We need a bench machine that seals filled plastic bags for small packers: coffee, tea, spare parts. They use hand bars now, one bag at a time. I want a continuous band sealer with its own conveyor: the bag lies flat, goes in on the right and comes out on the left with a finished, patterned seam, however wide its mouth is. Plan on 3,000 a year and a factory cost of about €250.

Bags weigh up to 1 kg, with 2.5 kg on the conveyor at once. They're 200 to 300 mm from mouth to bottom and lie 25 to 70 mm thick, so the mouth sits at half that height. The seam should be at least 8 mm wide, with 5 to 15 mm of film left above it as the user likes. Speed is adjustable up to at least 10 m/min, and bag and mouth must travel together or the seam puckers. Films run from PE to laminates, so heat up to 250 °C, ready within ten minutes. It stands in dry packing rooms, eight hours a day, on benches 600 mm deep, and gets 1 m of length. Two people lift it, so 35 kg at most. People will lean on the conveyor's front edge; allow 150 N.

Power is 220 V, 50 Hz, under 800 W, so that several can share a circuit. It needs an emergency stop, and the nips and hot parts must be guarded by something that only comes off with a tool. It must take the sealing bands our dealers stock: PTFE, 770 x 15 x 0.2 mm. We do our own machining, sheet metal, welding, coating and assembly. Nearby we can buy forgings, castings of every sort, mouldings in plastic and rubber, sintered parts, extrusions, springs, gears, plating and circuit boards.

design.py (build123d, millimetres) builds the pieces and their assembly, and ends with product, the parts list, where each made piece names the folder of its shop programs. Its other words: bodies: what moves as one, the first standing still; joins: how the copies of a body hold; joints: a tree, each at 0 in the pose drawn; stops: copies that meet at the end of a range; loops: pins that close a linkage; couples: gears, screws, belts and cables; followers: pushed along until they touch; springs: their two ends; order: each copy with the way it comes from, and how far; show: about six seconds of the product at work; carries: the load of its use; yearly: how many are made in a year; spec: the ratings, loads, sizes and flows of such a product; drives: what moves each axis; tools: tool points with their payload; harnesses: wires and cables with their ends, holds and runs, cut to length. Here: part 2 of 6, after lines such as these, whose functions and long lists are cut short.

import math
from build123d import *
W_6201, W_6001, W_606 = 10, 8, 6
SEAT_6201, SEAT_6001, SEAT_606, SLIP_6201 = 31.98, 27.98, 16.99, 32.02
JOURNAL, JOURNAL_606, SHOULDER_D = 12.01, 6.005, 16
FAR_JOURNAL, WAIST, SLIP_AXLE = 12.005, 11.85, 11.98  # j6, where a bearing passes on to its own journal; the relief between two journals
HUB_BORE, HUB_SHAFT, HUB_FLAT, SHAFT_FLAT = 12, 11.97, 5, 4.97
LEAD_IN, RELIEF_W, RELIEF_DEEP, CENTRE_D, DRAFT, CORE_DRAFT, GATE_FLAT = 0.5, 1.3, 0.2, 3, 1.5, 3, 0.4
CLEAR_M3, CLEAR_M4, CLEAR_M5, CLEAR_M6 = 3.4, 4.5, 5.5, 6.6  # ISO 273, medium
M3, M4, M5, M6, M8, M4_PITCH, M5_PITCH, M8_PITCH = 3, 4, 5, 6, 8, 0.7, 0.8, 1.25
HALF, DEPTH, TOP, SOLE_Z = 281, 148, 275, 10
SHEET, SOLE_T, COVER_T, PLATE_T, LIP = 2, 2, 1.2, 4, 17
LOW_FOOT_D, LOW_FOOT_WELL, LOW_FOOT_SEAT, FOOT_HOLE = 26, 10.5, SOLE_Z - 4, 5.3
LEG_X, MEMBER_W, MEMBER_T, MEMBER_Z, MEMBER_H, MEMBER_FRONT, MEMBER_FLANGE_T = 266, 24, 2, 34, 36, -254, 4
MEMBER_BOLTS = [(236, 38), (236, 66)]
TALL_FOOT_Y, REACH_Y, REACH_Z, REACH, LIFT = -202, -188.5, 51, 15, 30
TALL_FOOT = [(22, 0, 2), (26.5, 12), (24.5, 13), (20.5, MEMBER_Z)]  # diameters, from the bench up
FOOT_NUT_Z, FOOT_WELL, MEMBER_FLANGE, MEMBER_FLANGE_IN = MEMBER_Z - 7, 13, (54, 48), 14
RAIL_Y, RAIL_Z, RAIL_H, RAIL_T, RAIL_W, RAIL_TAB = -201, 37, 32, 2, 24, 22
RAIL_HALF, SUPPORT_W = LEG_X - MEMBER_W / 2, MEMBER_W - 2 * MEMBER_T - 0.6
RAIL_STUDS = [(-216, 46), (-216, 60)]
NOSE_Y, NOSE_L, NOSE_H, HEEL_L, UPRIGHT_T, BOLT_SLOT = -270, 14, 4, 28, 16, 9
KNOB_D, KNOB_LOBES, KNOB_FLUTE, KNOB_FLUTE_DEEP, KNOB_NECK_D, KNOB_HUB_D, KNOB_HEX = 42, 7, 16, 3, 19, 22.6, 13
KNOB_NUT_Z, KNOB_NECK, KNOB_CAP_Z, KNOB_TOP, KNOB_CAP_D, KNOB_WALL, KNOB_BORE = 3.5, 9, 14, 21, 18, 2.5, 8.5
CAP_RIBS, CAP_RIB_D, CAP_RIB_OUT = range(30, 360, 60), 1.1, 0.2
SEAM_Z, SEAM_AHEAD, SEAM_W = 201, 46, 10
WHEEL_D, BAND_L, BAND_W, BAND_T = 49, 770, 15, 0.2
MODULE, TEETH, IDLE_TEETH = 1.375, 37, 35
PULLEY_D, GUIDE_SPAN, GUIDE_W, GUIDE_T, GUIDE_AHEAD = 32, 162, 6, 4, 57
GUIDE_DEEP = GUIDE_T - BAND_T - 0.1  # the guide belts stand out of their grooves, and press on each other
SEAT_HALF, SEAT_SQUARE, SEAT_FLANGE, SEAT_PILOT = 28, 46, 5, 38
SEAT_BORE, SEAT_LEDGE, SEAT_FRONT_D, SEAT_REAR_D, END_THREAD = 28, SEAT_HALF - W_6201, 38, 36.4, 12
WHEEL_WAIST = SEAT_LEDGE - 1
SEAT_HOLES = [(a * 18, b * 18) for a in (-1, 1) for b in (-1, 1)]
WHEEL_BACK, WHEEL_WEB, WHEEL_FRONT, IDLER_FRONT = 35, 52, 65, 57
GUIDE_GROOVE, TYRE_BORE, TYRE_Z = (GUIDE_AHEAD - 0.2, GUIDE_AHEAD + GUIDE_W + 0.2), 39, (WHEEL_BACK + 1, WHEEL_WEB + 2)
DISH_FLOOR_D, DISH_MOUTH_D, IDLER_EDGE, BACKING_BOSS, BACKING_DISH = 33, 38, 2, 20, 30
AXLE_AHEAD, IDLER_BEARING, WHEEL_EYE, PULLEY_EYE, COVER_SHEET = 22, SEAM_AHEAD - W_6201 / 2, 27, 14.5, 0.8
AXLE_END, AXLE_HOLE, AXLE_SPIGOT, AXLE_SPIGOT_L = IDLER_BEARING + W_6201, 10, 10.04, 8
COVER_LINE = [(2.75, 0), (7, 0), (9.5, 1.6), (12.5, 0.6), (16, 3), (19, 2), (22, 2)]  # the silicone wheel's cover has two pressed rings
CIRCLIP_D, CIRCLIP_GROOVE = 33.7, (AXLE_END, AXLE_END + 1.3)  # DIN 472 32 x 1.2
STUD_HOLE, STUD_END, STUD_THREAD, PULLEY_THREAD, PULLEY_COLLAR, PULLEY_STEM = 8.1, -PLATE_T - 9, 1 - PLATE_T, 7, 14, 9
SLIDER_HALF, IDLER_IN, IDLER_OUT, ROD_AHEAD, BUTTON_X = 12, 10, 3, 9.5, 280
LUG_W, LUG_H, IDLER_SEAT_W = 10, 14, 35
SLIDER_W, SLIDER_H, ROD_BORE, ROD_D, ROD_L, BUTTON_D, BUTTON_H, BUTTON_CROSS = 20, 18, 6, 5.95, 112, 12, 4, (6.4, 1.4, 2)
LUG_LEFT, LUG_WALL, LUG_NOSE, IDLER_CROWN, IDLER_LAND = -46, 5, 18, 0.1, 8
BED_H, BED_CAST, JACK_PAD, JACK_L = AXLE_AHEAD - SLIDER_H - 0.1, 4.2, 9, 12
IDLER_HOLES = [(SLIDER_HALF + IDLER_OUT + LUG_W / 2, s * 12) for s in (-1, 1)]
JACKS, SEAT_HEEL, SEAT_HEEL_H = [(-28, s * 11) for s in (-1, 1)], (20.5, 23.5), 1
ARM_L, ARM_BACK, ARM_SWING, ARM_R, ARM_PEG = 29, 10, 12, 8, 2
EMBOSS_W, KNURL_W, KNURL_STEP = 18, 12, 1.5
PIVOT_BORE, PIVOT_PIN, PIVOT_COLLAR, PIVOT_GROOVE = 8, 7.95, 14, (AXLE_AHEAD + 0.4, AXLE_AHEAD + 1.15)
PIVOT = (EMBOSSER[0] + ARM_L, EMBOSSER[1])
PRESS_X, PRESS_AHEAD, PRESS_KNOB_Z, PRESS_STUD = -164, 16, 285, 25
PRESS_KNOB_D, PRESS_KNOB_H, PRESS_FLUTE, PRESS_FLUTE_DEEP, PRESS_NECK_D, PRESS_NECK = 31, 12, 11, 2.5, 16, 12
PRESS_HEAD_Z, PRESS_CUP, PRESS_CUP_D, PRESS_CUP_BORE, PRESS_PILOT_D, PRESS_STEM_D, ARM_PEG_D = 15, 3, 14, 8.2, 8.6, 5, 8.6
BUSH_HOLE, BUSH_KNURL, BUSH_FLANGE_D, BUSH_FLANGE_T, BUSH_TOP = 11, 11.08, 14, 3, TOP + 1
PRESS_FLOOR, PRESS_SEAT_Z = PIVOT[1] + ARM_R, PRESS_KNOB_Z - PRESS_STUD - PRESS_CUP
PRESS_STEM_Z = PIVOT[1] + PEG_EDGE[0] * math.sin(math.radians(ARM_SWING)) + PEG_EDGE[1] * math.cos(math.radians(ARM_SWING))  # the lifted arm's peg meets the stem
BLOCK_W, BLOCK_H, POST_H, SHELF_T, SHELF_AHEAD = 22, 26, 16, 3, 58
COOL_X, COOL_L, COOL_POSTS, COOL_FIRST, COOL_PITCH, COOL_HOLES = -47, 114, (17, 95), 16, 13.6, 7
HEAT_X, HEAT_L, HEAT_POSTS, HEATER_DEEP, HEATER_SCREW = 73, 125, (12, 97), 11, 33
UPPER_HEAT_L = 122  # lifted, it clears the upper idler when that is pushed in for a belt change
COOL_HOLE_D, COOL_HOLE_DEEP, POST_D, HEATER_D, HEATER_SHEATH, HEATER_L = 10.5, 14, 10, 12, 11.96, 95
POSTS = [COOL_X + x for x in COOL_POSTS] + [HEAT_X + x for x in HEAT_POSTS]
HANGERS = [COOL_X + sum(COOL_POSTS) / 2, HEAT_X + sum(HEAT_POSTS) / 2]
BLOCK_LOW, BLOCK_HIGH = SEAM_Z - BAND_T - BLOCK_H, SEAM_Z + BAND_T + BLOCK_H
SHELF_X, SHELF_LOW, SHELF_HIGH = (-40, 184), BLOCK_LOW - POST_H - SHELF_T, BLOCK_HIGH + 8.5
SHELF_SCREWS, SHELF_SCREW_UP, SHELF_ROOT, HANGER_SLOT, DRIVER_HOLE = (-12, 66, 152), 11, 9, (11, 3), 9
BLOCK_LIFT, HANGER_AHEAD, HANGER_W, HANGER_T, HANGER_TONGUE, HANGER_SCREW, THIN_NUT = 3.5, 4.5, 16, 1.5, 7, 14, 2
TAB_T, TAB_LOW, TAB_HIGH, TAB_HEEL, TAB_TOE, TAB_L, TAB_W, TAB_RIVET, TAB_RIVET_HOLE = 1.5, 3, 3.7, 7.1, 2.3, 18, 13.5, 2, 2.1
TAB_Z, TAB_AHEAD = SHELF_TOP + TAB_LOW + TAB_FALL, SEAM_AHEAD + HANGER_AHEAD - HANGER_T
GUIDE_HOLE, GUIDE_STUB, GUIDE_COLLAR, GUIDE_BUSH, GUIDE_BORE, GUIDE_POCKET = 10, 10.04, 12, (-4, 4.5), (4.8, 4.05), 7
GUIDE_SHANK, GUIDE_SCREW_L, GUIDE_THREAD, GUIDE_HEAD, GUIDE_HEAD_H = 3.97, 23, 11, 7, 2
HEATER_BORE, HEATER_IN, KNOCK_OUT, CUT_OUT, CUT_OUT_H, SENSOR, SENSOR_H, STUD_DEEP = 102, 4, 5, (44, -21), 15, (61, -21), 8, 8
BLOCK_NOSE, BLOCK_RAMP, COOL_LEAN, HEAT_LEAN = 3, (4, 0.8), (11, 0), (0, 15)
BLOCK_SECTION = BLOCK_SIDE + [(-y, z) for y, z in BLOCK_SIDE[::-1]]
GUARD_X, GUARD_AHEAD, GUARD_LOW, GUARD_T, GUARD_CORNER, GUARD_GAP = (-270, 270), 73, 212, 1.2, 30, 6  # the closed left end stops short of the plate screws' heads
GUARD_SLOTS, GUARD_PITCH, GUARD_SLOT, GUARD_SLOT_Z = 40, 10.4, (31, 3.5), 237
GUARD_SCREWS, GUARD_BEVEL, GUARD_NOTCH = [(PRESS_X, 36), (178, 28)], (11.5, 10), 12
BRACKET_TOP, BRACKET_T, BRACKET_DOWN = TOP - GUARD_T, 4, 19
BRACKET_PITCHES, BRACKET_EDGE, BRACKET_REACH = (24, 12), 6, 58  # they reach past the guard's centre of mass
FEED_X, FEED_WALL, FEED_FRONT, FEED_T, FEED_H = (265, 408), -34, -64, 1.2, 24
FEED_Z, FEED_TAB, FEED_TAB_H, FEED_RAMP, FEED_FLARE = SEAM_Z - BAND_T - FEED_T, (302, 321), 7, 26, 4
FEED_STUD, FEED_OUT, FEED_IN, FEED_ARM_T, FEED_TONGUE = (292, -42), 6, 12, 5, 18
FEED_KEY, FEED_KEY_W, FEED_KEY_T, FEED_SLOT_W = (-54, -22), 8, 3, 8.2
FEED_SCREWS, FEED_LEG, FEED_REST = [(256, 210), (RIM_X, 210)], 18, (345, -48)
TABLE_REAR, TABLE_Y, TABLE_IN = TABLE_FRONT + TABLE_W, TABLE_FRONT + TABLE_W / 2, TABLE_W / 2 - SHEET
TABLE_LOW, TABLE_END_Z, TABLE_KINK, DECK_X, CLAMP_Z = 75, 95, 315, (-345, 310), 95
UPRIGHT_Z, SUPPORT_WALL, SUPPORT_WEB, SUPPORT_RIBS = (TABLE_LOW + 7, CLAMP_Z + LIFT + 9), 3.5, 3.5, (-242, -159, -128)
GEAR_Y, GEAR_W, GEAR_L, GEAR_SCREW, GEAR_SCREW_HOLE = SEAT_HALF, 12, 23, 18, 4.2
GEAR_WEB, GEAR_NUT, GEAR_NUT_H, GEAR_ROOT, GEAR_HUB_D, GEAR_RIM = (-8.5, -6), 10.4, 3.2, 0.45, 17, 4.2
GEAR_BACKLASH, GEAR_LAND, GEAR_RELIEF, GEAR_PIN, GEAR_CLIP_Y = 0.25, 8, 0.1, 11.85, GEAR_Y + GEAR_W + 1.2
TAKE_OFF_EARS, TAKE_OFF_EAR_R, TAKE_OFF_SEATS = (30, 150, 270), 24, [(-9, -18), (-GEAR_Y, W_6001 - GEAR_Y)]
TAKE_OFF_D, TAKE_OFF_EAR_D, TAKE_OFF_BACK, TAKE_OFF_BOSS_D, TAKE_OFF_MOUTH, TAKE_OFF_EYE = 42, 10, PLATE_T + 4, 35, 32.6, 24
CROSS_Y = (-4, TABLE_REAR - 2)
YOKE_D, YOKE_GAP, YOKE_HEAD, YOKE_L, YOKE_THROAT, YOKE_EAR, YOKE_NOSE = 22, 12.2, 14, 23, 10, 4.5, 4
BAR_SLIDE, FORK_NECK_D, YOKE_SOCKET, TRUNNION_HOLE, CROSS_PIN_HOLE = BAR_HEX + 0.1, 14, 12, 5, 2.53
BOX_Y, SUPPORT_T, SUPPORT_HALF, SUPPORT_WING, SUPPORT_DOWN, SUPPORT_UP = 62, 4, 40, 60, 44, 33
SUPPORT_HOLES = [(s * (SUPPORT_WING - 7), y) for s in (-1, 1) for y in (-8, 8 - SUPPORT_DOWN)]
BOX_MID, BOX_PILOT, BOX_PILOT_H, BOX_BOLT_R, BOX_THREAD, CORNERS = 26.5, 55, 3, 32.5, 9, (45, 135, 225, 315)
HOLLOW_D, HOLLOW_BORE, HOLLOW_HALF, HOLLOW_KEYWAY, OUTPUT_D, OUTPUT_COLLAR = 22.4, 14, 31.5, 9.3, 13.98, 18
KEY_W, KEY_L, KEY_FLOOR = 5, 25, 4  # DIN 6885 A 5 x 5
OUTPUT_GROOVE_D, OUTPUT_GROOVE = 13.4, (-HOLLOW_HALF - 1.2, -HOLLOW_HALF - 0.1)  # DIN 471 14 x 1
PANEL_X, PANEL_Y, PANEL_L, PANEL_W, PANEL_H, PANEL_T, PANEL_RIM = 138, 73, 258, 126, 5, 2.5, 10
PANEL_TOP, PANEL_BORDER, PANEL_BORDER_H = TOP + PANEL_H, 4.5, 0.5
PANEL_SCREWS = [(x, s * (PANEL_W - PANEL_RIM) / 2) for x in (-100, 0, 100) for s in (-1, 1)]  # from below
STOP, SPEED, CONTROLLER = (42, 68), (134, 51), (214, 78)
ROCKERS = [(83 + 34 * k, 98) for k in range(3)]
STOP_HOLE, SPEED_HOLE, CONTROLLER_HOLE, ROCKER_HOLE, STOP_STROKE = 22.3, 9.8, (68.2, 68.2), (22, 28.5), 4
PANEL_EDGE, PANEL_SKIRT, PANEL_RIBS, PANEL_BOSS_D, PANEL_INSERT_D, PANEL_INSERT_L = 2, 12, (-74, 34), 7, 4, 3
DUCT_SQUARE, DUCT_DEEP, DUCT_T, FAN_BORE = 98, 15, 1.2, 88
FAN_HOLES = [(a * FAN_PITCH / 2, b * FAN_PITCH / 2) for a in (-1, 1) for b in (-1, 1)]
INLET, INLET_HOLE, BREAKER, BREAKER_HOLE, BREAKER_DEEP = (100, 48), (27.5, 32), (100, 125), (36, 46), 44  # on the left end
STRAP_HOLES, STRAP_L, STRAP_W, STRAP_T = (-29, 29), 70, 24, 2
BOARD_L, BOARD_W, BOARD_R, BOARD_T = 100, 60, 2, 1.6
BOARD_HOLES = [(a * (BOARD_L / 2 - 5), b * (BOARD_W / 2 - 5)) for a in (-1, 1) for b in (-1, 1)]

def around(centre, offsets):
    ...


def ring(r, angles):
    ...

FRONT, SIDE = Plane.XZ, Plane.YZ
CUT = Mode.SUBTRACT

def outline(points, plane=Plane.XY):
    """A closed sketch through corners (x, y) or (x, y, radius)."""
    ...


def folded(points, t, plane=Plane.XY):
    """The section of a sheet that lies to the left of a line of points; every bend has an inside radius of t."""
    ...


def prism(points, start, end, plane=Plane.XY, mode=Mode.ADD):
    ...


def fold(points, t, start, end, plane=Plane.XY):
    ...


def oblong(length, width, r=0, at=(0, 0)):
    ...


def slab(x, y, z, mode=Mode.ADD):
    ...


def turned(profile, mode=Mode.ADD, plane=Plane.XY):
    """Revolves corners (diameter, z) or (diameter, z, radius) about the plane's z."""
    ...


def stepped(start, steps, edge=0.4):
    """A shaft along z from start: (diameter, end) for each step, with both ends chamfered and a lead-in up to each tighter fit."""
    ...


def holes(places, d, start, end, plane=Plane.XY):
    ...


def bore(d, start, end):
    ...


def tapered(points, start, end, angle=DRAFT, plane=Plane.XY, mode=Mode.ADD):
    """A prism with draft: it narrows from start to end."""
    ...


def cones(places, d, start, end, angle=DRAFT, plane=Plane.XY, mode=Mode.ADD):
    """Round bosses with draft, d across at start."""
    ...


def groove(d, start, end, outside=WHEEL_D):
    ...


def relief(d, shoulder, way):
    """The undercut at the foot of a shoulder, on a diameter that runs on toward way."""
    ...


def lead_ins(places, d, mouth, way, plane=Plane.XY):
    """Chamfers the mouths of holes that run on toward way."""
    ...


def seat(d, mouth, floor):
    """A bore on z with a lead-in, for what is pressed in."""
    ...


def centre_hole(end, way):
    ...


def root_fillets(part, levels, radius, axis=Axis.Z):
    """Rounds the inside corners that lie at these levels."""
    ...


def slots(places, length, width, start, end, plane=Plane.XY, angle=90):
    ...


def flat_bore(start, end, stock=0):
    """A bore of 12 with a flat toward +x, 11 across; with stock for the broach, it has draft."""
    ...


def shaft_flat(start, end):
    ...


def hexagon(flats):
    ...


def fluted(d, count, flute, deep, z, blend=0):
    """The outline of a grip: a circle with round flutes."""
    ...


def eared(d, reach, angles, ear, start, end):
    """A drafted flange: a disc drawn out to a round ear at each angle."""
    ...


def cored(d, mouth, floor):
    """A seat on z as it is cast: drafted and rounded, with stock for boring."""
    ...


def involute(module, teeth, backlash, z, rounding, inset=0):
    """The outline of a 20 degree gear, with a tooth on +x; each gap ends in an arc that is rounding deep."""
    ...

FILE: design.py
def make_guard():
    (left, right), bend, shoulder = GUARD_X, 2 * GUARD_T, TOP - GUARD_BEVEL[1]
    front, low, high = bend + 0.5 - GUARD_AHEAD, shoulder - bend - 1, TOP - GUARD_T
    with BuildPart() as part:
        fold([(-0.5, TOP), (GUARD_BEVEL[0] - GUARD_AHEAD, TOP), (-GUARD_AHEAD, shoulder), (-GUARD_AHEAD, GUARD_LOW)], GUARD_T, left + bend, right, SIDE)
        prism([(left, TOP), (left, GUARD_LOW), (right, GUARD_LOW, GUARD_CORNER), (right, TOP)], 0, GUARD_AHEAD, FRONT, Mode.INTERSECT)
        fold([(left, -GUARD_GAP), (left, -GUARD_AHEAD), (left + 10, -GUARD_AHEAD)], GUARD_T, GUARD_LOW, shoulder - bend)  # the left end, folded back past the exit pulley
        prism([(front, low), (front, shoulder), (GUARD_BEVEL[0] - GUARD_AHEAD, high), (-GUARD_GAP, high), (-GUARD_GAP, low)], left, left + GUARD_T, SIDE)
        row = [((left + right) / 2 + GUARD_PITCH * (k - (GUARD_SLOTS - 1) / 2), GUARD_SLOT_Z) for k in range(GUARD_SLOTS)]
        slots(row, *GUARD_SLOT, GUARD_AHEAD - GUARD_T, GUARD_AHEAD, FRONT)
        slots([(PRESS_X, 0)], 2 * PRESS_AHEAD + GUARD_NOTCH, GUARD_NOTCH, BRACKET_TOP, TOP)
        holes([(x, -ahead) for x, ahead in GUARD_SCREWS], 5, BRACKET_TOP, TOP)
    return part.part


def angle_bracket(reach, pitch):
    half = pitch / 2 + BRACKET_EDGE
    fold([(0, -BRACKET_DOWN - BRACKET_EDGE), (0, 0), (-BRACKET_REACH, 0)], BRACKET_T, -half, half, SIDE)
    holes([(s * pitch / 2, -BRACKET_DOWN) for s in (-1, 1)], CLEAR_M4, 0, BRACKET_T, FRONT)
    holes([(0, -reach)], M4, -BRACKET_T, 0)


def make_pressure_bracket():
    with BuildPart() as part:
        angle_bracket(GUARD_SCREWS[0][1], BRACKET_PITCHES[0])
        holes([(0, -PRESS_AHEAD)], BUSH_HOLE, -BRACKET_T, 0)
    return part.part


def make_pressure_bush():  # knurled, and pressed in from below; the knob's neck stops on it
    foot, top = -BRACKET_T - BUSH_FLANGE_T, BUSH_TOP - BRACKET_TOP
    with BuildPart() as part:
        stepped(foot, [(BUSH_FLANGE_D, -BRACKET_T), (BUSH_KNURL, 0), (BUSH_HOLE - 0.1, top)], 0.2)
        bore(M8, foot, top)
    return part.part


def make_guard_support():
    with BuildPart() as part:
        angle_bracket(GUARD_SCREWS[1][1], BRACKET_PITCHES[1])
    return part.part


def make_feed_guide():
    left, right = FEED_X
    tab, bend = FEED_TAB, 2 * FEED_T
    with BuildPart() as part:
        fold([(FEED_FRONT - FEED_FLARE, 0), (FEED_WALL + FEED_T, 0), (FEED_WALL + FEED_T, FEED_H + FEED_T)], FEED_T, left, right, SIDE)
        prism([(left, -1), (right, -1), (right, FEED_H + FEED_T, 8), (left + FEED_RAMP, FEED_H + FEED_T, 8), (left + 4, bend), (left, bend)], 0, 80, FRONT, Mode.INTERSECT)
        floor = [(left, 0), (left, FEED_FRONT + bend, 10), (tab[1] + 4, FEED_FRONT + bend), (right, FEED_FRONT - FEED_FLARE, 14), (right, 0)]
        prism(floor, -1, FEED_H + 2, mode=Mode.INTERSECT)
        fold([(FEED_FRONT + 6, FEED_T), (FEED_FRONT, FEED_T), (FEED_FRONT, -3)], FEED_T, *tab, SIDE)  # finger tab
        prism([(tab[0], -3), (tab[0], -FEED_TAB_H, 3), (tab[1], -FEED_TAB_H, 3), (tab[1], -3)], -FEED_FRONT - FEED_T, -FEED_FRONT, FRONT)
        holes([FEED_STUD], M4 - 0.1, 0, FEED_T)  # the stud is pressed in
    return part.part


def make_feed_key():  # under the guide, it keeps it square to the belts
    with BuildPart() as part:
        slab((-FEED_KEY_W / 2, FEED_KEY_W / 2), FEED_KEY, (-FEED_KEY_T, 0))
        holes([(0, FEED_STUD[1])], CLEAR_M4, -FEED_KEY_T, 0)
    return part.part


def make_feed_bracket():
    left, right, bend = FEED_SCREWS[0][0] - BRACKET_EDGE, FEED_SCREWS[1][0] + BRACKET_EDGE, 2 * FEED_ARM_T
    x, half, near, far = FEED_STUD[0], FEED_TONGUE / 2, FEED_KEY[0] - FEED_OUT, FEED_KEY[1] + FEED_IN
    with BuildPart() as part:
        fold([(-bend - 1, -FEED_ARM_T), (0, -FEED_ARM_T), (0, FEED_LEG)], FEED_ARM_T, left, right, SIDE)
        tongue = [(x - half, FEED_REST[1], 3), (x - half, near - FEED_ARM_T, 3), (x + half, near - FEED_ARM_T, 3), (x + half, FEED_REST[1], 2)]
        rest = [(*FEED_REST, 5), (FEED_REST[0], -22, 5), (x + 14, -1, 5), (right + 6, -1, 3), (right + 6, -bend - 1, 2)]
        prism([(left, -bend - 1), (left, -26, 3), *tongue, *rest], -FEED_ARM_T, 0)
        slab((x - FEED_SLOT_W / 2, x + FEED_SLOT_W / 2), (near, far), (-FEED_ARM_T, 0), CUT)
        holes([(x, z - FEED_Z) for x, z in FEED_SCREWS], CLEAR_M4, 0, FEED_ARM_T, FRONT)
    return part.part


def make_control_panel():
    under, skirt = PANEL_H - PANEL_T, (PANEL_L - 2 * PANEL_RIM - 1, PANEL_W - 2 * PANEL_RIM - 1)
    stop, speed, controller, *rockers = around((-PANEL_X, -PANEL_Y), [STOP, SPEED, CONTROLLER, *ROCKERS])
    with BuildPart() as part:
        tapered(oblong(PANEL_L, PANEL_W, 4), 0, PANEL_H + PANEL_BORDER_H, CORE_DRAFT)
        fillet(part.edges().group_by(Axis.Z)[-1], 1)
        tapered(oblong(PANEL_L - 2 * PANEL_BORDER, PANEL_W - 2 * PANEL_BORDER, 2), PANEL_H + PANEL_BORDER_H, PANEL_H, 30, mode=CUT)  # the controls' field, inside a raised border
        tapered(oblong(PANEL_L - 2 * PANEL_EDGE, PANEL_W - 2 * PANEL_EDGE, 2), 0, under, CORE_DRAFT, mode=CUT)
        tapered(oblong(*skirt, 2.5), under, -PANEL_SKIRT, 0.6)  # a skirt that enters the housing, and two ribs across it
        ribs = [-skirt[0] / 2 + 0.75, *PANEL_RIBS, skirt[0] / 2 - 0.75]
        for a, b in zip(ribs, ribs[1:]):
            tapered(oblong(b - a - 1.3, skirt[1] - 2.8, 1, ((a + b) / 2, 0)), -PANEL_SKIRT, under, 0.6, mode=CUT)
        root_fillets(part, [under], 0.6)
        for at in PANEL_SCREWS:
            turned([(0, 0), (PANEL_BOSS_D, 0), (PANEL_BOSS_D + 0.15, under, 0.6), (PANEL_BOSS_D + 1.6, under), (PANEL_BOSS_D, under + 1), (0, under + 1)], plane=Plane(at))
        holes(PANEL_SCREWS, PANEL_INSERT_D, 0, PANEL_INSERT_L + 0.5)
        holes([stop], STOP_HOLE, 0, PANEL_H)  # IEC 60947-5-1, 22 mm device
        holes([speed], SPEED_HOLE, 0, PANEL_H)
        prism(oblong(*CONTROLLER_HOLE, 0, controller), 0, PANEL_H, mode=CUT)  # IEC 61554, 72 mm instrument
        for at in rockers:
            prism(oblong(*ROCKER_HOLE, 0, at), 0, PANEL_H, mode=CUT)
    return part.part


def make_breaker_strap():
    side = [(BREAKER_HOLE[0] / 2, BREAKER_DEEP), (BREAKER_HOLE[0] / 2, 0), (STRAP_L / 2, 0)]
    with BuildPart() as part:
        fold([(-x, z) for x, z in side[::-1]] + side, STRAP_T, -STRAP_W / 2, STRAP_W / 2, FRONT)
        holes([(x, 0) for x in STRAP_HOLES], CLEAR_M4, 0, STRAP_T)
    return part.part


def make_fan_duct():  # a pan that spreads the fan's air over all the plate's slots
    half = DUCT_SQUARE / 2
    wall = half - 2 * DUCT_T - 0.3
    with BuildPart() as part:
        for plane in (FRONT, SIDE):
            fold([(-half, DUCT_DEEP), (-half, 0), (half, 0), (half, DUCT_DEEP)], DUCT_T, -wall, wall, plane)
        bore(FAN_BORE, 0, DUCT_T)
        holes(FAN_HOLES, CLEAR_M4, 0, DUCT_T)
    return part.part


def make_speed_board():
    with BuildPart() as part:
        prism(oblong(BOARD_L, BOARD_W, BOARD_R), 0, BOARD_T)
        holes(BOARD_HOLES, 3.2, 0, BOARD_T)
    return part.part


# ---------------------------------------------------------------- base


def make_right_foot_member():
    half = MEMBER_W / 2
    with BuildPart() as part:
        fold([(-half, MEMBER_H), (-half, 0), (half, 0), (half, MEMBER_H)], MEMBER_T, MEMBER_FLANGE_T, -MEMBER_FRONT, FRONT)
        prism(oblong(BOLT_SLOT, BOLT_SLOT, 0, (REACH_Y, REACH_Z - MEMBER_Z)), -half, 0, SIDE, CUT)
        holes([(REACH_Y, REACH_Z - MEMBER_Z)], BOLT_SLOT, 0, half, SIDE)
        holes([(y, z - MEMBER_Z) for y, z in RAIL_STUDS], M4, -half, 0, SIDE)  # flush clinch studs M4
        holes([(0, TALL_FOOT_Y)], M5, 0, MEMBER_T)  # flush clinch stud M5
    return part.part


def make_left_foot_member():
    right = make_right_foot_member()
    with BuildPart() as part:
        mirror(right, about=Plane.YZ)
    return part.part


def make_member_flange():
    with BuildPart() as part:
        prism(oblong(*MEMBER_FLANGE, 3, (-MEMBER_FLANGE_IN, 0)), -MEMBER_FLANGE_T / 2, MEMBER_FLANGE_T / 2)
        holes([(x - LEG_X, z - MEMBER_Z - MEMBER_H / 2) for x, z in MEMBER_BOLTS], CLEAR_M6, -MEMBER_FLANGE_T, MEMBER_FLANGE_T)
    return part.part


def make_cross_rail():
    bend = 2 * RAIL_T
    with BuildPart() as part:
        fold([(RAIL_W, RAIL_H), (0, RAIL_H), (0, 0), (RAIL_W, 0)], RAIL_T, bend + 1 - RAIL_HALF, RAIL_HALF - bend - 1, SIDE)
        fold([(RAIL_HALF, -RAIL_TAB), (RAIL_HALF, RAIL_T), (-RAIL_HALF, RAIL_T), (-RAIL_HALF, -RAIL_TAB)], RAIL_T, bend, RAIL_H - bend)
        holes([(y - RAIL_Y, z - RAIL_Z) for y, z in RAIL_STUDS], CLEAR_M4, -RAIL_HALF, RAIL_HALF, SIDE)
    return part.part


def make_tall_foot():
    with BuildPart() as part:
        turned([(0, 0), *TALL_FOOT, (0, MEMBER_Z)])
        turned([(0, 0), (FOOT_WELL + 1, 0), (FOOT_WELL, FOOT_NUT_Z), (0, FOOT_NUT_Z)], CUT)
        bore(FOOT_HOLE, 0, MEMBER_Z)
    return part.part


def make_table_support():
    half, low, high, wall = SUPPORT_W / 2, MEMBER_Z + MEMBER_T, TABLE_LOW - 3, SUPPORT_WALL
    back, (root, top) = TABLE_REAR + UPRIGHT_T, UPRIGHT_Z
    heel, floor, roof = back + HEEL_L, low + wall, high - wall

    def side(x):
        """The outline, drafted all round but for the upright's two faces."""
        d = abs(x) * math.tan(math.radians(DRAFT))
        corners = [(NOSE_Y + d, low + d, 1), (heel - d, low + d, 2), (heel - d, high - 10 - d, 3), (back, root - 2 * d, 3), (back, top - d, 3), (TABLE_REAR, top - d, 2)]
        return outline(corners + [(TABLE_REAR, high - d, 2), (NOSE_Y + NOSE_L + d, high - d, 3), (NOSE_Y + d, low + NOSE_H, 2)], SIDE.offset(x))

    first, last = SUPPORT_RIBS[0] - wall / 2, SUPPORT_RIBS[-1] + wall / 2
    pockets = [oblong(b - a - wall, roof - floor, 3, ((a + b) / 2, (floor + roof) / 2)) for a, b in zip(SUPPORT_RIBS, SUPPORT_RIBS[1:])]
    pockets.append([(NOSE_Y + 4, floor, 2), (first, floor, 2), (first, roof, 2), (NOSE_Y + NOSE_L + 2, roof, 2)])
    pockets.append([(last, floor, 3), (heel - wall, floor, 3), (heel - wall, high - 12, 3), (back - wall, root - 2, 3), (back - wall, CLAMP_Z - 8, 2),
                    (TABLE_REAR + wall, CLAMP_Z - 8, 2), (TABLE_REAR + wall, roof, 5), (last, roof, 3)])
    with BuildPart() as part:
        loft([side(-half), side(0), side(half)], ruled=True)
        for s in (-1, 1):
            prism([(s * half, low), (s * half, low + 1.5), (s * (half - 1.5), low)], 0, -NOSE_Y, FRONT, CUT)  # clear of the channel's bends
            for pocket in pockets:  # cored to a web
                tapered(pocket, s * half, s * SUPPORT_WEB / 2, CORE_DRAFT, SIDE, CUT)
        root_fillets(part, [-SUPPORT_WEB / 2, SUPPORT_WEB / 2], 1, Axis.X)
        for s in (-1, 1):
            tapered(oblong(2 * REACH + 8.2, BOLT_SLOT, 4, (REACH_Y, REACH_Z)), s * SUPPORT_WEB / 2, 0, CORE_DRAFT, SIDE, CUT)
        mouth = LIFT + M8 + UPRIGHT_T * math.tan(math.radians(2))
        for face in (TABLE_REAR, back):  # DIN 603 M8 neck
            tapered(oblong(BOLT_SLOT + 0.3, mouth, 0.5, (0, CLAMP_Z + LIFT / 2)), -face, -TABLE_REAR - UPRIGHT_T / 2, 2, FRONT, CUT)
    return part.part


def make_clamp_knob():
    roof = KNOB_TOP - KNOB_WALL
    with BuildPart() as part:
        extrude(fluted(KNOB_D, KNOB_LOBES, KNOB_FLUTE, KNOB_FLUTE_DEEP, KNOB_NECK, 3), KNOB_TOP - KNOB_NECK)
        draft(part.faces().filter_by(GeomType.CYLINDER), Plane.XY.offset(KNOB_NECK), 1)
        fillet(part.edges().group_by(Axis.Z)[-1], 2)
        with BuildPart(mode=CUT) as hollow:
            extrude(fluted(KNOB_D - 2 * KNOB_WALL, KNOB_LOBES, KNOB_FLUTE + 2 * KNOB_WALL, KNOB_FLUTE_DEEP, KNOB_NECK, 1.5), roof - KNOB_NECK)
            draft(hollow.faces().filter_by(GeomType.CYLINDER), Plane.XY.offset(KNOB_NECK), 1)
            fillet(hollow.edges().group_by(Axis.Z)[-1], 0.8)
        neck = [(0, 0), (KNOB_NECK_D, 0, 0.5), (KNOB_NECK_D + 0.4, KNOB_CAP_Z - 4, 1.5), (KNOB_HUB_D, KNOB_CAP_Z - 2, 1.5)]
        turned(neck + [(KNOB_HUB_D + 0.2, roof, 0.8), (KNOB_HUB_D + 3, roof), (KNOB_HUB_D + 3, KNOB_TOP), (0, KNOB_TOP)])
        cones([(0, 0)], KNOB_CAP_D, KNOB_TOP, KNOB_CAP_Z, 0.6, mode=CUT)
        root_fillets(part, [KNOB_CAP_Z], 0.6)
        turned([(0, KNOB_TOP), (KNOB_CAP_D + 1.5, KNOB_TOP), (KNOB_CAP_D + 1.3, KNOB_TOP - 1.2, 0.5), (0, KNOB_TOP - 1.2)], CUT)  # room for the cap's gate
        tapered(hexagon(KNOB_HEX), KNOB_CAP_Z, KNOB_NUT_Z, 0.6, mode=CUT)
        bore(KNOB_BORE, 0, KNOB_NUT_Z)
    return part.part


def make_knob_cap():
    d, high = KNOB_CAP_D + 0.08, KNOB_TOP - KNOB_CAP_Z
    with BuildPart() as part:
        turned([(15, 0), (d - 1.2, 0), (d - 0.13, 0.8), (d, high), (16, high + 0.7, 3), (0, high + 1), (0, high - 0.7), (14.8, high - 0.8, 0.8)])
        cones(ring((KNOB_CAP_D - CAP_RIB_D) / 2 + CAP_RIB_OUT, CAP_RIBS), CAP_RIB_D, high, 1, 0.8)  # crush ribs
    return part.part


# ---------------------------------------------------------------- sealing head


def make_square_seat():
    with BuildPart() as part:
        tapered(oblong(SEAT_SQUARE, SEAT_SQUARE, 5), 0, SEAT_FLANGE, CORE_DRAFT)
        turned([(0, -SEAT_HALF), (SEAT_REAR_D, -SEAT_HALF), (SEAT_REAR_D + 1, -PLATE_T - 1), (SEAT_PILOT - 0.05, -PLATE_T), (SEAT_PILOT - 0.05, 0), (0, 0)])
        turned([(0, SEAT_FLANGE), (SEAT_FRONT_D + 1, SEAT_FLANGE), (SEAT_FRONT_D, SEAT_HALF), (0, SEAT_HALF)])
        root_fillets(part, [SEAT_FLANGE], 1)
        for s in (-1, 1):  # cored from both ends, bored for bearings 6201
            cones([(0, 0)], SEAT_BORE + 1, s * SEAT_LEDGE, 0, 2, mode=CUT)
            seat(SEAT_6201, s * SEAT_HALF, s * SEAT_LEDGE)
        holes(SEAT_HOLES, CLEAR_M4, 0, SEAT_FLANGE)
    return part.part


def make_wheel_shaft():
    rear, front = -GEAR_Y - GEAR_L, WHEEL_WEB - 0.5
    with BuildPart() as part:
        stepped(rear, [(HUB_SHAFT, -SEAT_HALF), (FAR_JOURNAL, -WHEEL_WAIST), (WAIST, WHEEL_WAIST), (JOURNAL, SEAT_HALF), (SHOULDER_D, WHEEL_BACK), (HUB_SHAFT, front)])
        relief(JOURNAL, SEAT_HALF, -1)
        relief(HUB_SHAFT, WHEEL_BACK, 1)
        shaft_flat(rear, -SEAT_HALF)
        shaft_flat(WHEEL_BACK, front)
        bore(M5, front - END_THREAD, front)
        centre_hole(rear, 1)
    return part.part

def make_driving_wheel():
    with BuildPart() as part:
        stepped(WHEEL_BACK, [(WHEEL_D, WHEEL_FRONT)])
        groove(WHEEL_D - 2 * GUIDE_DEEP, *GUIDE_GROOVE)
        turned([(0, WHEEL_WEB), (DISH_FLOOR_D, WHEEL_WEB, 2), (DISH_MOUTH_D, WHEEL_FRONT - 1), (DISH_MOUTH_D + 2, WHEEL_FRONT), (0, WHEEL_FRONT)], CUT)
        flat_bore(WHEEL_BACK, WHEEL_WEB)
    return part.part


def bearing_pocket(back, front):
    """The bore of a wheel that runs on one 6201, with a DIN 472 groove."""
    bore(WHEEL_EYE, back, front)
    turned([(0, IDLER_BEARING), (SEAT_6201, IDLER_BEARING), (SEAT_6201, front - 1), (SEAT_6201 + 2, front), (0, front)], CUT)
    bore(CIRCLIP_D, *CIRCLIP_GROOVE)


def make_idler_wheel():  # crowned, to centre the belt
    side, land = WHEEL_D - 2 * IDLER_CROWN, [(WHEEL_D, SEAM_AHEAD + s * IDLER_LAND / 2) for s in (-1, 1)]
    with BuildPart() as part:
        turned([(0, WHEEL_BACK), (side - 2, WHEEL_BACK), (side, WHEEL_BACK + 1), *land, (side, IDLER_FRONT, IDLER_EDGE), (0, IDLER_FRONT)])
        bearing_pocket(WHEEL_BACK, IDLER_FRONT)
    return part.part


def make_embossing_wheel():
    back, front, side = SEAM_AHEAD - EMBOSS_W / 2, SEAM_AHEAD + EMBOSS_W / 2, WHEEL_D - 2 * KNURL_STEP
    with BuildPart() as part:
        stepped(back, [(side, SEAM_AHEAD - KNURL_W / 2), (WHEEL_D, SEAM_AHEAD + KNURL_W / 2), (side, front)])  # the raised band is knurled
        bearing_pocket(back, front)
    return part.part


def make_backing_hub():
    back, front = TYRE_Z
    with BuildPart() as part:
        turned([(0, WHEEL_BACK), (BACKING_BOSS, WHEEL_BACK), (BACKING_BOSS, back), (TYRE_BORE, back), (TYRE_BORE, front), (0, front)])
        turned([(0, WHEEL_WEB), (BACKING_DISH, WHEEL_WEB), (BACKING_DISH + 3, front), (0, front)], CUT)
        flat_bore(WHEEL_BACK, WHEEL_WEB)
    return part.part


def make_silicone_tyre():
    back, front = TYRE_Z
    with BuildPart() as part:
        turned([(TYRE_BORE, back), (WHEEL_D, back, 1), (WHEEL_D, front, 1), (TYRE_BORE, front)])
    return part.part


def make_wheel_cover():
    with BuildPart() as part:
        revolve(folded(COVER_LINE, COVER_SHEET, Plane.XZ), Axis.Z)
    return part.part


def make_exit_pulley():
    with BuildPart() as part:
        stepped(GUIDE_AHEAD - 2, [(PULLEY_D, WHEEL_FRONT)])
        groove(PULLEY_D - 2 * GUIDE_DEEP, *GUIDE_GROOVE)
        bore(PULLEY_EYE, GUIDE_AHEAD - 2, GUIDE_AHEAD)
        seat(SEAT_606, WHEEL_FRONT, GUIDE_AHEAD)
    return part.part


def make_pulley_shaft():
    end = GUIDE_AHEAD + W_606 - 0.2
    with BuildPart() as part:
        stepped(STUD_END, [(M8, 0), (PIVOT_COLLAR, PULLEY_COLLAR), (PULLEY_STEM, GUIDE_AHEAD), (JOURNAL_606, end)])
        relief(M8, 0, -1)
        bore(M3, end - PULLEY_THREAD, end)
    return part.part


def idler_seat_casting(part):
    left, right, half, nose = LUG_LEFT - LUG_WALL - 1.2, SLIDER_HALF + IDLER_OUT + LUG_W + 0.5, IDLER_SEAT_W / 2, LUG_NOSE / 2
    pad, stop, face, rim = JACKS[0][0] - 4.5, 0.5 - SLIDER_HALF - IDLER_IN, right - LUG_W - 1, half - 1.2
    both = lambda side: side + [(x, -y, r) for x, y, r in side[::-1]]
    tapered(both([(left, nose, 3), (pad - 1.2, nose, 2), (pad - 1.2, half, 4), (right, half, 4)]), SEAT_HEEL_H, BED_CAST, CORE_DRAFT)
    tapered(oblong(SEAT_HEEL[1] - SEAT_HEEL[0], 2 * rim, 1, (sum(SEAT_HEEL) / 2, 0)), SEAT_HEEL_H, 0, 30)
    tapered(oblong(LUG_WALL, LUG_NOSE - 2.4, 2, (LUG_LEFT - LUG_WALL / 2, 0)), BED_CAST, LUG_H)  # two walls guide the push rod
    tapered(both([(face, rim, 3), (right - 1.2, rim, 4), (right - 1.2, 7.7, 3), (face + LUG_WALL, 7.7, 1)]), BED_CAST, LUG_H)
    for s in (-1, 1):  # pads for the tracking screws; they stop the slider
        tapered([(pad, s * 6.5, 2), (stop, s * 6.5, 1), (stop, s * rim, 2), (pad, s * rim, 3)], BED_CAST, JACK_PAD, CORE_DRAFT)
    root_fillets(part, [BED_CAST], 0.6)
    cones(IDLER_HOLES, M4, LUG_H, BED_CAST - 1, CORE_DRAFT, mode=CUT)


def make_idler_seat():
    with BuildPart() as part:
        idler_seat_casting(part)
        slab((-SLIDER_HALF - IDLER_IN, SLIDER_HALF + IDLER_OUT), (-IDLER_SEAT_W, IDLER_SEAT_W), (BED_H, LUG_H), CUT)
        holes([(0, ROD_AHEAD)], ROD_BORE, -ROD_L, ROD_L, SIDE)
        holes(IDLER_HOLES, CLEAR_M4, 0, LUG_H)
        holes(JACKS, M4, 0, JACK_PAD)
    return part.part


def make_idler_slider():
    with BuildPart() as part:
        slab((-SLIDER_HALF, SLIDER_HALF), (-SLIDER_W / 2, SLIDER_W / 2), (AXLE_AHEAD - SLIDER_H, AXLE_AHEAD))
        holes([(0, ROD_AHEAD)], ROD_BORE, -SLIDER_HALF, SLIDER_HALF, SIDE)
        holes([(0, ROD_AHEAD)], M4, -SLIDER_W / 2, 0, FRONT)
        seat(AXLE_HOLE, AXLE_AHEAD, 0)
    return part.part


def push_rod_blank():
    stepped(-ROD_L, [(ROD_D, 1)])
    turned([(0, 0), (BUTTON_D, 0), (BUTTON_D, BUTTON_H - 0.5, 2), (0, BUTTON_H)])


def make_push_rod():
    long, wide, deep = BUTTON_CROSS
    with BuildPart() as part:
        push_rod_blank()
        for size in ((long, wide), (wide, long)):  # a cross recess
            prism(oblong(*size), BUTTON_H - deep, BUTTON_H, mode=CUT)
    return part.part


def make_wheel_axle():
    end = AXLE_END - 0.2
    with BuildPart() as part:
        stepped(AXLE_AHEAD - AXLE_SPIGOT_L, [(AXLE_SPIGOT, AXLE_AHEAD), (SHOULDER_D, IDLER_BEARING), (JOURNAL, end)])
        relief(JOURNAL, IDLER_BEARING, 1)
        bore(M5, end - END_THREAD, end)
    return part.part


def embossing_arm_casting(part):
    reach, r = PIVOT[0] - PRESS_X, ARM_R
    for face, floor in ((ARM_BACK, PRESS_AHEAD - 1.5), (AXLE_AHEAD, PRESS_AHEAD + 1.5)):
        tapered([(r, -r, r - 0.5), (r, r, r - 0.5), (-reach - r, r, 1.5), (-reach - r, 2, 2), (-ARM_L - r, -r, r)], PRESS_AHEAD, face, 2)
        tapered(oblong(ARM_L - 15, 2 * r - 6, 2, (0.5 - ARM_L / 2, 0)), face, floor, 5, mode=CUT)
        tapered([(-ARM_L - r, -5, 1.5), (-ARM_L - r, r - 3, 1.5), (-reach - r, r - 3, 1.5)], face, floor, 5, mode=CUT)
        root_fillets(part, [floor], 0.8)
        for x, d in ((0, PIVOT_BORE), (-ARM_L, AXLE_HOLE)):
            cones([(x, 0)], d - 0.6, face, PRESS_AHEAD, 4, mode=CUT)
    cones([(-reach, PRESS_AHEAD)], ARM_PEG_D, 1 - r, -r - ARM_PEG, 10, FRONT)  # centres the spring


def make_embossing_arm():
    with BuildPart() as part:
        embossing_arm_casting(part)
        seat(PIVOT_BORE, ARM_BACK, AXLE_AHEAD)
        holes([(-ARM_L, 0)], AXLE_HOLE, ARM_BACK, AXLE_AHEAD)
        lead_ins([(-ARM_L, 0)], AXLE_HOLE, AXLE_AHEAD, -1)
    return part.part


def make_arm_pivot():
    with BuildPart() as part:
        stepped(STUD_END, [(M8, 0), (PIVOT_COLLAR, ARM_BACK - 0.1), (PIVOT_PIN, AXLE_AHEAD + 3)])
        relief(M8, 0, -1)
        groove(6, *PIVOT_GROOVE)  # DIN 6799 6
    return part.part


def make_spring_seat():
    with BuildPart() as part:
        stepped(round(PRESS_STEM_Z - PRESS_SEAT_Z, 1), [(PRESS_STEM_D, -ARM_PEG), (PRESS_PILOT_D, 0), (PRESS_CUP_D, 2 * PRESS_CUP)])
        bore(PRESS_CUP_BORE, PRESS_CUP, 2 * PRESS_CUP)
    return part.part


def make_pressure_knob():
    with BuildPart() as part:
        extrude(fluted(PRESS_KNOB_D, KNOB_LOBES, PRESS_FLUTE, PRESS_FLUTE_DEEP, PRESS_NECK, 2), PRESS_KNOB_H)
        draft(part.faces().filter_by(GeomType.CYLINDER), Plane.XY.offset(PRESS_NECK), 1)
        fillet(part.edges().group_by(Axis.Z)[-1], 1.2)
        turned([(0, 0), (PRESS_NECK_D, 0, 1), (PRESS_NECK_D + 1.5, PRESS_NECK), (0, PRESS_NECK)])
        prism(hexagon(13), PRESS_HEAD_Z, PRESS_HEAD_Z + 5.3, mode=CUT)  # moulded round the bolt's head
        bore(M8, 0, PRESS_HEAD_Z)
    return part.part


def block_body(length, lean_left, lean_right):
    """A block that hangs below its belt face: a land as wide as the seam, with a lead-in at each end."""
    run, drop = BLOCK_RAMP
    prism(BLOCK_SECTION, 0, length, SIDE)
    face = [(lean_left, -BLOCK_H), (length - lean_right, -BLOCK_H), (length, -BLOCK_NOSE), (length, -drop), (length - run, 0), (run, 0), (0, -drop), (0, -BLOCK_NOSE)]
    prism(face, -BLOCK_W / 2, BLOCK_W / 2, FRONT, Mode.INTERSECT)


def make_cooling_block():
    with BuildPart() as part:
        block_body(COOL_L, *COOL_LEAN)
        holes([(COOL_FIRST + COOL_PITCH * k, -COOL_HOLE_DEEP) for k in range(COOL_HOLES)], COOL_HOLE_D, -BLOCK_W, BLOCK_W, FRONT)
        holes([(x, 0) for x in (*COOL_POSTS, sum(COOL_POSTS) / 2 + HANGER_SCREW)], M4, -BLOCK_H, -COOL_HOLE_DEEP)
    return part.part


def heater_body(length, *screws):
    block_body(length, *HEAT_LEAN)
    holes([(0, -HEATER_DEEP)], HEATER_D, 0, HEATER_BORE, SIDE)  # cartridge 12 x 95
    cones([(0, -HEATER_DEEP)], HEATER_D, HEATER_BORE, HEATER_BORE + 3, 59, SIDE, CUT)
    holes([(0, -HEATER_DEEP)], KNOCK_OUT, HEATER_BORE, length, SIDE)  # for a punch, to drive out a spent cartridge
    holes([(x, 0) for x in (*HEAT_POSTS, HEATER_SCREW, *screws)], M4, -BLOCK_H, -HEATER_DEEP)


def make_heating_block():
    with BuildPart() as part:
        heater_body(HEAT_L)
        holes([CUT_OUT, SENSOR], M4, -BLOCK_W / 2, STUD_DEEP - BLOCK_W / 2, FRONT)
    return part.part


def make_upper_heating_block():  # it lies face down, so its cut-out is on the other hand
    with BuildPart() as part:
        heater_body(UPPER_HEAT_L, sum(HEAT_POSTS) / 2 + HANGER_SCREW)
        holes([CUT_OUT], M4, BLOCK_W / 2 - STUD_DEEP, BLOCK_W / 2, FRONT)
    return part.part


def make_block_post():
    with BuildPart() as part:
        stepped(0, [(POST_D, POST_H)])
        bore(CLEAR_M4, 0, POST_H)
    return part.part


def holding_plate(right):
    left = SHELF_X[0]
    fold([(-SHELF_ROOT, 0), (0, 0), (0, SHELF_SCREW_UP + 6)], SHELF_T, left, SHELF_SCREWS[-1] + 9, SIDE)
    prism([(left, -SHELF_ROOT), (left, -SHELF_AHEAD, 3), (right, -SHELF_AHEAD, 3), (right, -SHELF_ROOT, 3)], 0, SHELF_T)
    holes([(x, SHELF_SCREW_UP) for x in SHELF_SCREWS], CLEAR_M4, 0, SHELF_T, FRONT)


def make_lower_holding_plate():
    with BuildPart() as part:
        holding_plate(SHELF_X[1])
        holes([(x, -SEAM_AHEAD) for x in POSTS], CLEAR_M4, 0, SHELF_T)
    return part.part


def make_upper_holding_plate():
    with BuildPart() as part:
        holding_plate(POSTS[-1] + GUIDE_HOLE)
        holes([(x, -SEAM_AHEAD) for x in POSTS], GUIDE_HOLE, 0, SHELF_T)
        holes([(x + HANGER_SCREW, -SEAM_AHEAD) for x in HANGERS], DRIVER_HOLE, 0, SHELF_T)  # the hanger's screw comes out here, and frees the block
        slots([(x, -TAB_AHEAD - HANGER_T / 2) for x in HANGERS], *HANGER_SLOT, 0, SHELF_T, angle=0)
    return part.part


def make_guide_bush():  # close across the seam, and long along it for the block's growth in the heat
    low, high = GUIDE_BUSH
    with BuildPart() as part:
        stepped(low, [(GUIDE_STUB, 0), (GUIDE_COLLAR, high)])
        bore(GUIDE_POCKET, low, 0)  # seats the spring
        slots([(0, 0)], *GUIDE_BORE, low, high, angle=0)
    return part.part


def make_guide_screw():  # its plain shank slides in the bush
    with BuildPart() as part:
        shank(M4, GUIDE_SCREW_L)
        groove(GUIDE_SHANK, GUIDE_THREAD - GUIDE_SCREW_L, 0)
        prism(hexagon(GUIDE_HEAD), 0, GUIDE_HEAD_H)
    return part.part


def make_hanger_plate():
    pivot, shoulder, half = TAB_Z - BLOCK_HIGH, SHELF_HIGH - BLOCK_HIGH - BLOCK_LIFT, HANGER_TONGUE / 2
    front, bend, side, end = -HANGER_AHEAD, 2 * HANGER_T - HANGER_AHEAD, HANGER_W / 2, HANGER_SCREW + 5
    with BuildPart() as part:
        fold([(front, shoulder), (front, 0), (side, 0)], HANGER_T, -side, side, SIDE)
        prism([(side, bend + 0.5), (side + 1.5, bend + 0.5), (side + 1.5, front, 1), (end, front, 3), (end, side, 3), (side, side)], 0, HANGER_T)
        prism([(-half, shoulder), (half, shoulder), (half, pivot + half, 3), (-half, pivot + half, 3)], HANGER_AHEAD - HANGER_T, HANGER_AHEAD, FRONT)
        holes([(0, pivot)], TAB_RIVET_HOLE, 0, HANGER_AHEAD, FRONT)
        holes([(HANGER_SCREW, 0)], CLEAR_M4, 0, HANGER_T)
    return part.part


def make_stop_tab():  # turned upright, it stands on its web across the guide screws' line, past centre, with its lever behind the belt
    heel = -TAB_HEEL
    with BuildPart() as part:
        fold([(TAB_L, TAB_W), (heel, TAB_W), (heel, 0), (TAB_LOW, 0)], TAB_T, -TAB_LOW, TAB_HIGH)
        side = [(heel, -TAB_TOE), (heel + 2 * TAB_T + 0.5, -TAB_TOE), (-1, -TAB_LOW), (TAB_L, -TAB_LOW, TAB_LOW), (TAB_L, TAB_HIGH, TAB_LOW), (heel, TAB_HIGH)]
        prism(side, -TAB_W, 0, FRONT, Mode.INTERSECT)
        holes([(0, 0)], TAB_RIVET_HOLE, -TAB_T, 0, FRONT)
    return part.part


# ---------------------------------------------------------------- drive


def gear_body(teeth, hub_end):
    """A toothed rim, a web and a hub of even walls; the teeth are straight, with a slight end relief at the front."""
    face, back, rim = -1, -1 - GEAR_W, MODULE * teeth - 2 * GEAR_RIM
    loft([involute(MODULE, teeth, GEAR_BACKLASH, z, GEAR_ROOT, inset) for z, inset in ((back, 0), (back + GEAR_LAND, 0), (face, GEAR_RELIEF))], ruled=True)
    for mouth, floor in zip((back, face), GEAR_WEB):
        turned([(0, mouth), (rim, mouth), (rim - 0.3, floor, 1), (0, floor)], CUT)
    (low, high), hub = GEAR_WEB, GEAR_HUB_D
    turned([(0, hub_end), (hub + 0.6, hub_end), (hub + 1, low, 1), (hub + 5, low), (hub + 5, high), (hub + 0.2, high, 1), (hub, 0), (0, 0)])


def spur_gear_moulding():
    pocket, nut_seat = GEAR_NUT - GEAR_NUT_H / 2 - 0.11, 4.1 - GEAR_SCREW
    gear_body(TEETH, -GEAR_L)
    tapered(oblong(10, 12, 1.5, (8, 0)), GEAR_WEB[0], -GEAR_L, 0.6)  # holds the set screw's nut
    tapered(oblong(GEAR_NUT_H + 0.4, 7.3, 0, (pocket, 0)), -GEAR_L, GEAR_WEB[0], 0.6, mode=CUT)
    tapered(oblong(4, 1.8, 0, (pocket, 0)), GEAR_WEB[0], nut_seat)
    flat_bore(-GEAR_L, 0, 0.1)


def make_spur_gear():
    with BuildPart() as part:
        spur_gear_moulding()
        flat_bore(-GEAR_L, 0)
        holes([(0, -GEAR_SCREW)], GEAR_SCREW_HOLE, 0, 14, SIDE)
    return part.part


def intermediate_gear_moulding():
    gear_body(IDLE_TEETH, -1 - GEAR_W)
    cones([(0, 0)], HUB_BORE - 0.3, -1 - GEAR_W, 0, 0.6, mode=CUT)


def make_intermediate_gear():
    with BuildPart() as part:
        intermediate_gear_moulding()
        bore(HUB_BORE, -GEAR_L, 0)
    return part.part


def make_intermediate_shaft():
    clip = -GEAR_CLIP_Y
    with BuildPart() as part:
        stepped(clip - 3.5, [(GEAR_PIN, -GEAR_Y + 0.2), (SHOULDER_D, -PLATE_T), (AXLE_HOLE - 0.05, -0.5)])
        groove(9, clip - 1.15, clip)  # DIN 6799 9
        relief(AXLE_HOLE, -PLATE_T, 1)
        bore(M5, -0.5 - END_THREAD, 0)
    return part.part


def make_motor_support():
    half, high, flat = SUPPORT_HALF - SUPPORT_T, BOX_Y - PLATE_T, SUPPORT_HALF - 2 * SUPPORT_T - 0.5
    with BuildPart() as part:
        fold([(SUPPORT_WING, high), (half, high), (half, SUPPORT_T), (-half, SUPPORT_T), (-half, high), (-SUPPORT_WING, high)], SUPPORT_T, 0, SUPPORT_DOWN, FRONT)
        prism([(-flat, 0), (flat, 0), (flat, SUPPORT_UP, 8), (-flat, SUPPORT_UP, 8)], 0, SUPPORT_T)
        bore(BOX_PILOT + 0.2, 0, SUPPORT_T)
        holes(ring(BOX_BOLT_R, CORNERS), CLEAR_M6, 0, SUPPORT_T)
        holes(SUPPORT_HOLES, M4, high - SUPPORT_T, high)
    return part.part


def make_output_shaft():
    rear, front = OUTPUT_GROOVE[0] - 3, BOX_Y + BOX_MID - GEAR_Y
    with BuildPart() as part:
        stepped(rear, [(OUTPUT_D, HOLLOW_HALF), (OUTPUT_COLLAR, front - GEAR_L), (HUB_SHAFT, front)])
        relief(OUTPUT_D, HOLLOW_HALF, -1)
        relief(HUB_SHAFT, front - GEAR_L, 1)
        groove(OUTPUT_GROOVE_D, *OUTPUT_GROOVE)
        shaft_flat(front - GEAR_L, front)
        slots([(0, 0)], KEY_L, KEY_W, KEY_FLOOR, HOLLOW_KEYWAY, SIDE)
        centre_hole(rear, 1)
    return part.part


def take_off_seat_casting():
    (front, front_floor), (back, back_floor) = TAKE_OFF_SEATS
    eared(TAKE_OFF_D, TAKE_OFF_EAR_R, TAKE_OFF_EARS, TAKE_OFF_EAR_D, -PLATE_T, -TAKE_OFF_BACK)
    pilot = [(0, 2), (SEAT_PILOT + 0.5, 2), (SEAT_PILOT + 0.8, -PLATE_T, 0.8), (TAKE_OFF_D - 1, -PLATE_T)]
    turned(pilot + [(TAKE_OFF_D - 1, -TAKE_OFF_BACK), (TAKE_OFF_BOSS_D + 2, -TAKE_OFF_BACK, 1), (TAKE_OFF_BOSS_D, back), (0, back)])
    turned([(0, 2), (TAKE_OFF_MOUTH, 2), (TAKE_OFF_MOUTH - 0.8, front, 0.8), (0, front)], CUT)
    cored(SEAT_6001, front, front_floor)
    cored(SEAT_6001, back, back_floor)
    cones([(0, 0)], TAKE_OFF_EYE, front_floor, back_floor, CORE_DRAFT, mode=CUT)


def make_take_off_seat():
    pilot = SEAT_PILOT - 0.05
    with BuildPart() as part:
        take_off_seat_casting()
        turned([(pilot, -PLATE_T), (TAKE_OFF_D, -PLATE_T), (TAKE_OFF_D, 2), (pilot - 2 * LEAD_IN, 2), (pilot, 2 - LEAD_IN)], CUT)
        relief(pilot, -PLATE_T, 1)
        for mouth, floor in TAKE_OFF_SEATS:
            seat(SEAT_6001, mouth, floor)
        holes(ring(TAKE_OFF_EAR_R, TAKE_OFF_EARS), CLEAR_M4, -TAKE_OFF_BACK, -PLATE_T)
    return part.part


def fork_cuts(pin):
    """Makes the head of a turned blank into the fork of a pin-and-block joint: the pin lies on x, the body toward -z."""
    r = YOKE_D / 2
    for s in (-1, 1):
        prism([(s * r, -YOKE_THROAT), (s * YOKE_EAR, -YOKE_THROAT), (s * YOKE_EAR, YOKE_EAR, YOKE_NOSE), (0, YOKE_EAR), (0, r), (s * r, r)], -r, r, SIDE, CUT)
    slab((-YOKE_GAP / 2, YOKE_GAP / 2), (-r, r), (-YOKE_THROAT, r), CUT)
    holes([(0, 0)], pin, -r, r, SIDE)


def take_off_shaft_blank():
    gear = CROSS_Y[0] - GEAR_Y
    stepped(gear - GEAR_L, [(HUB_SHAFT, gear), (JOURNAL, -YOKE_HEAD), (17, 1 - YOKE_HEAD), (YOKE_D, YOKE_EAR)])
    relief(JOURNAL, -YOKE_HEAD, -1)


def make_take_off_shaft():
    gear = CROSS_Y[0] - GEAR_Y
    with BuildPart() as part:
        take_off_shaft_blank()
        fork_cuts(TRUNNION_HOLE)
        shaft_flat(gear - GEAR_L, gear)
    return part.part
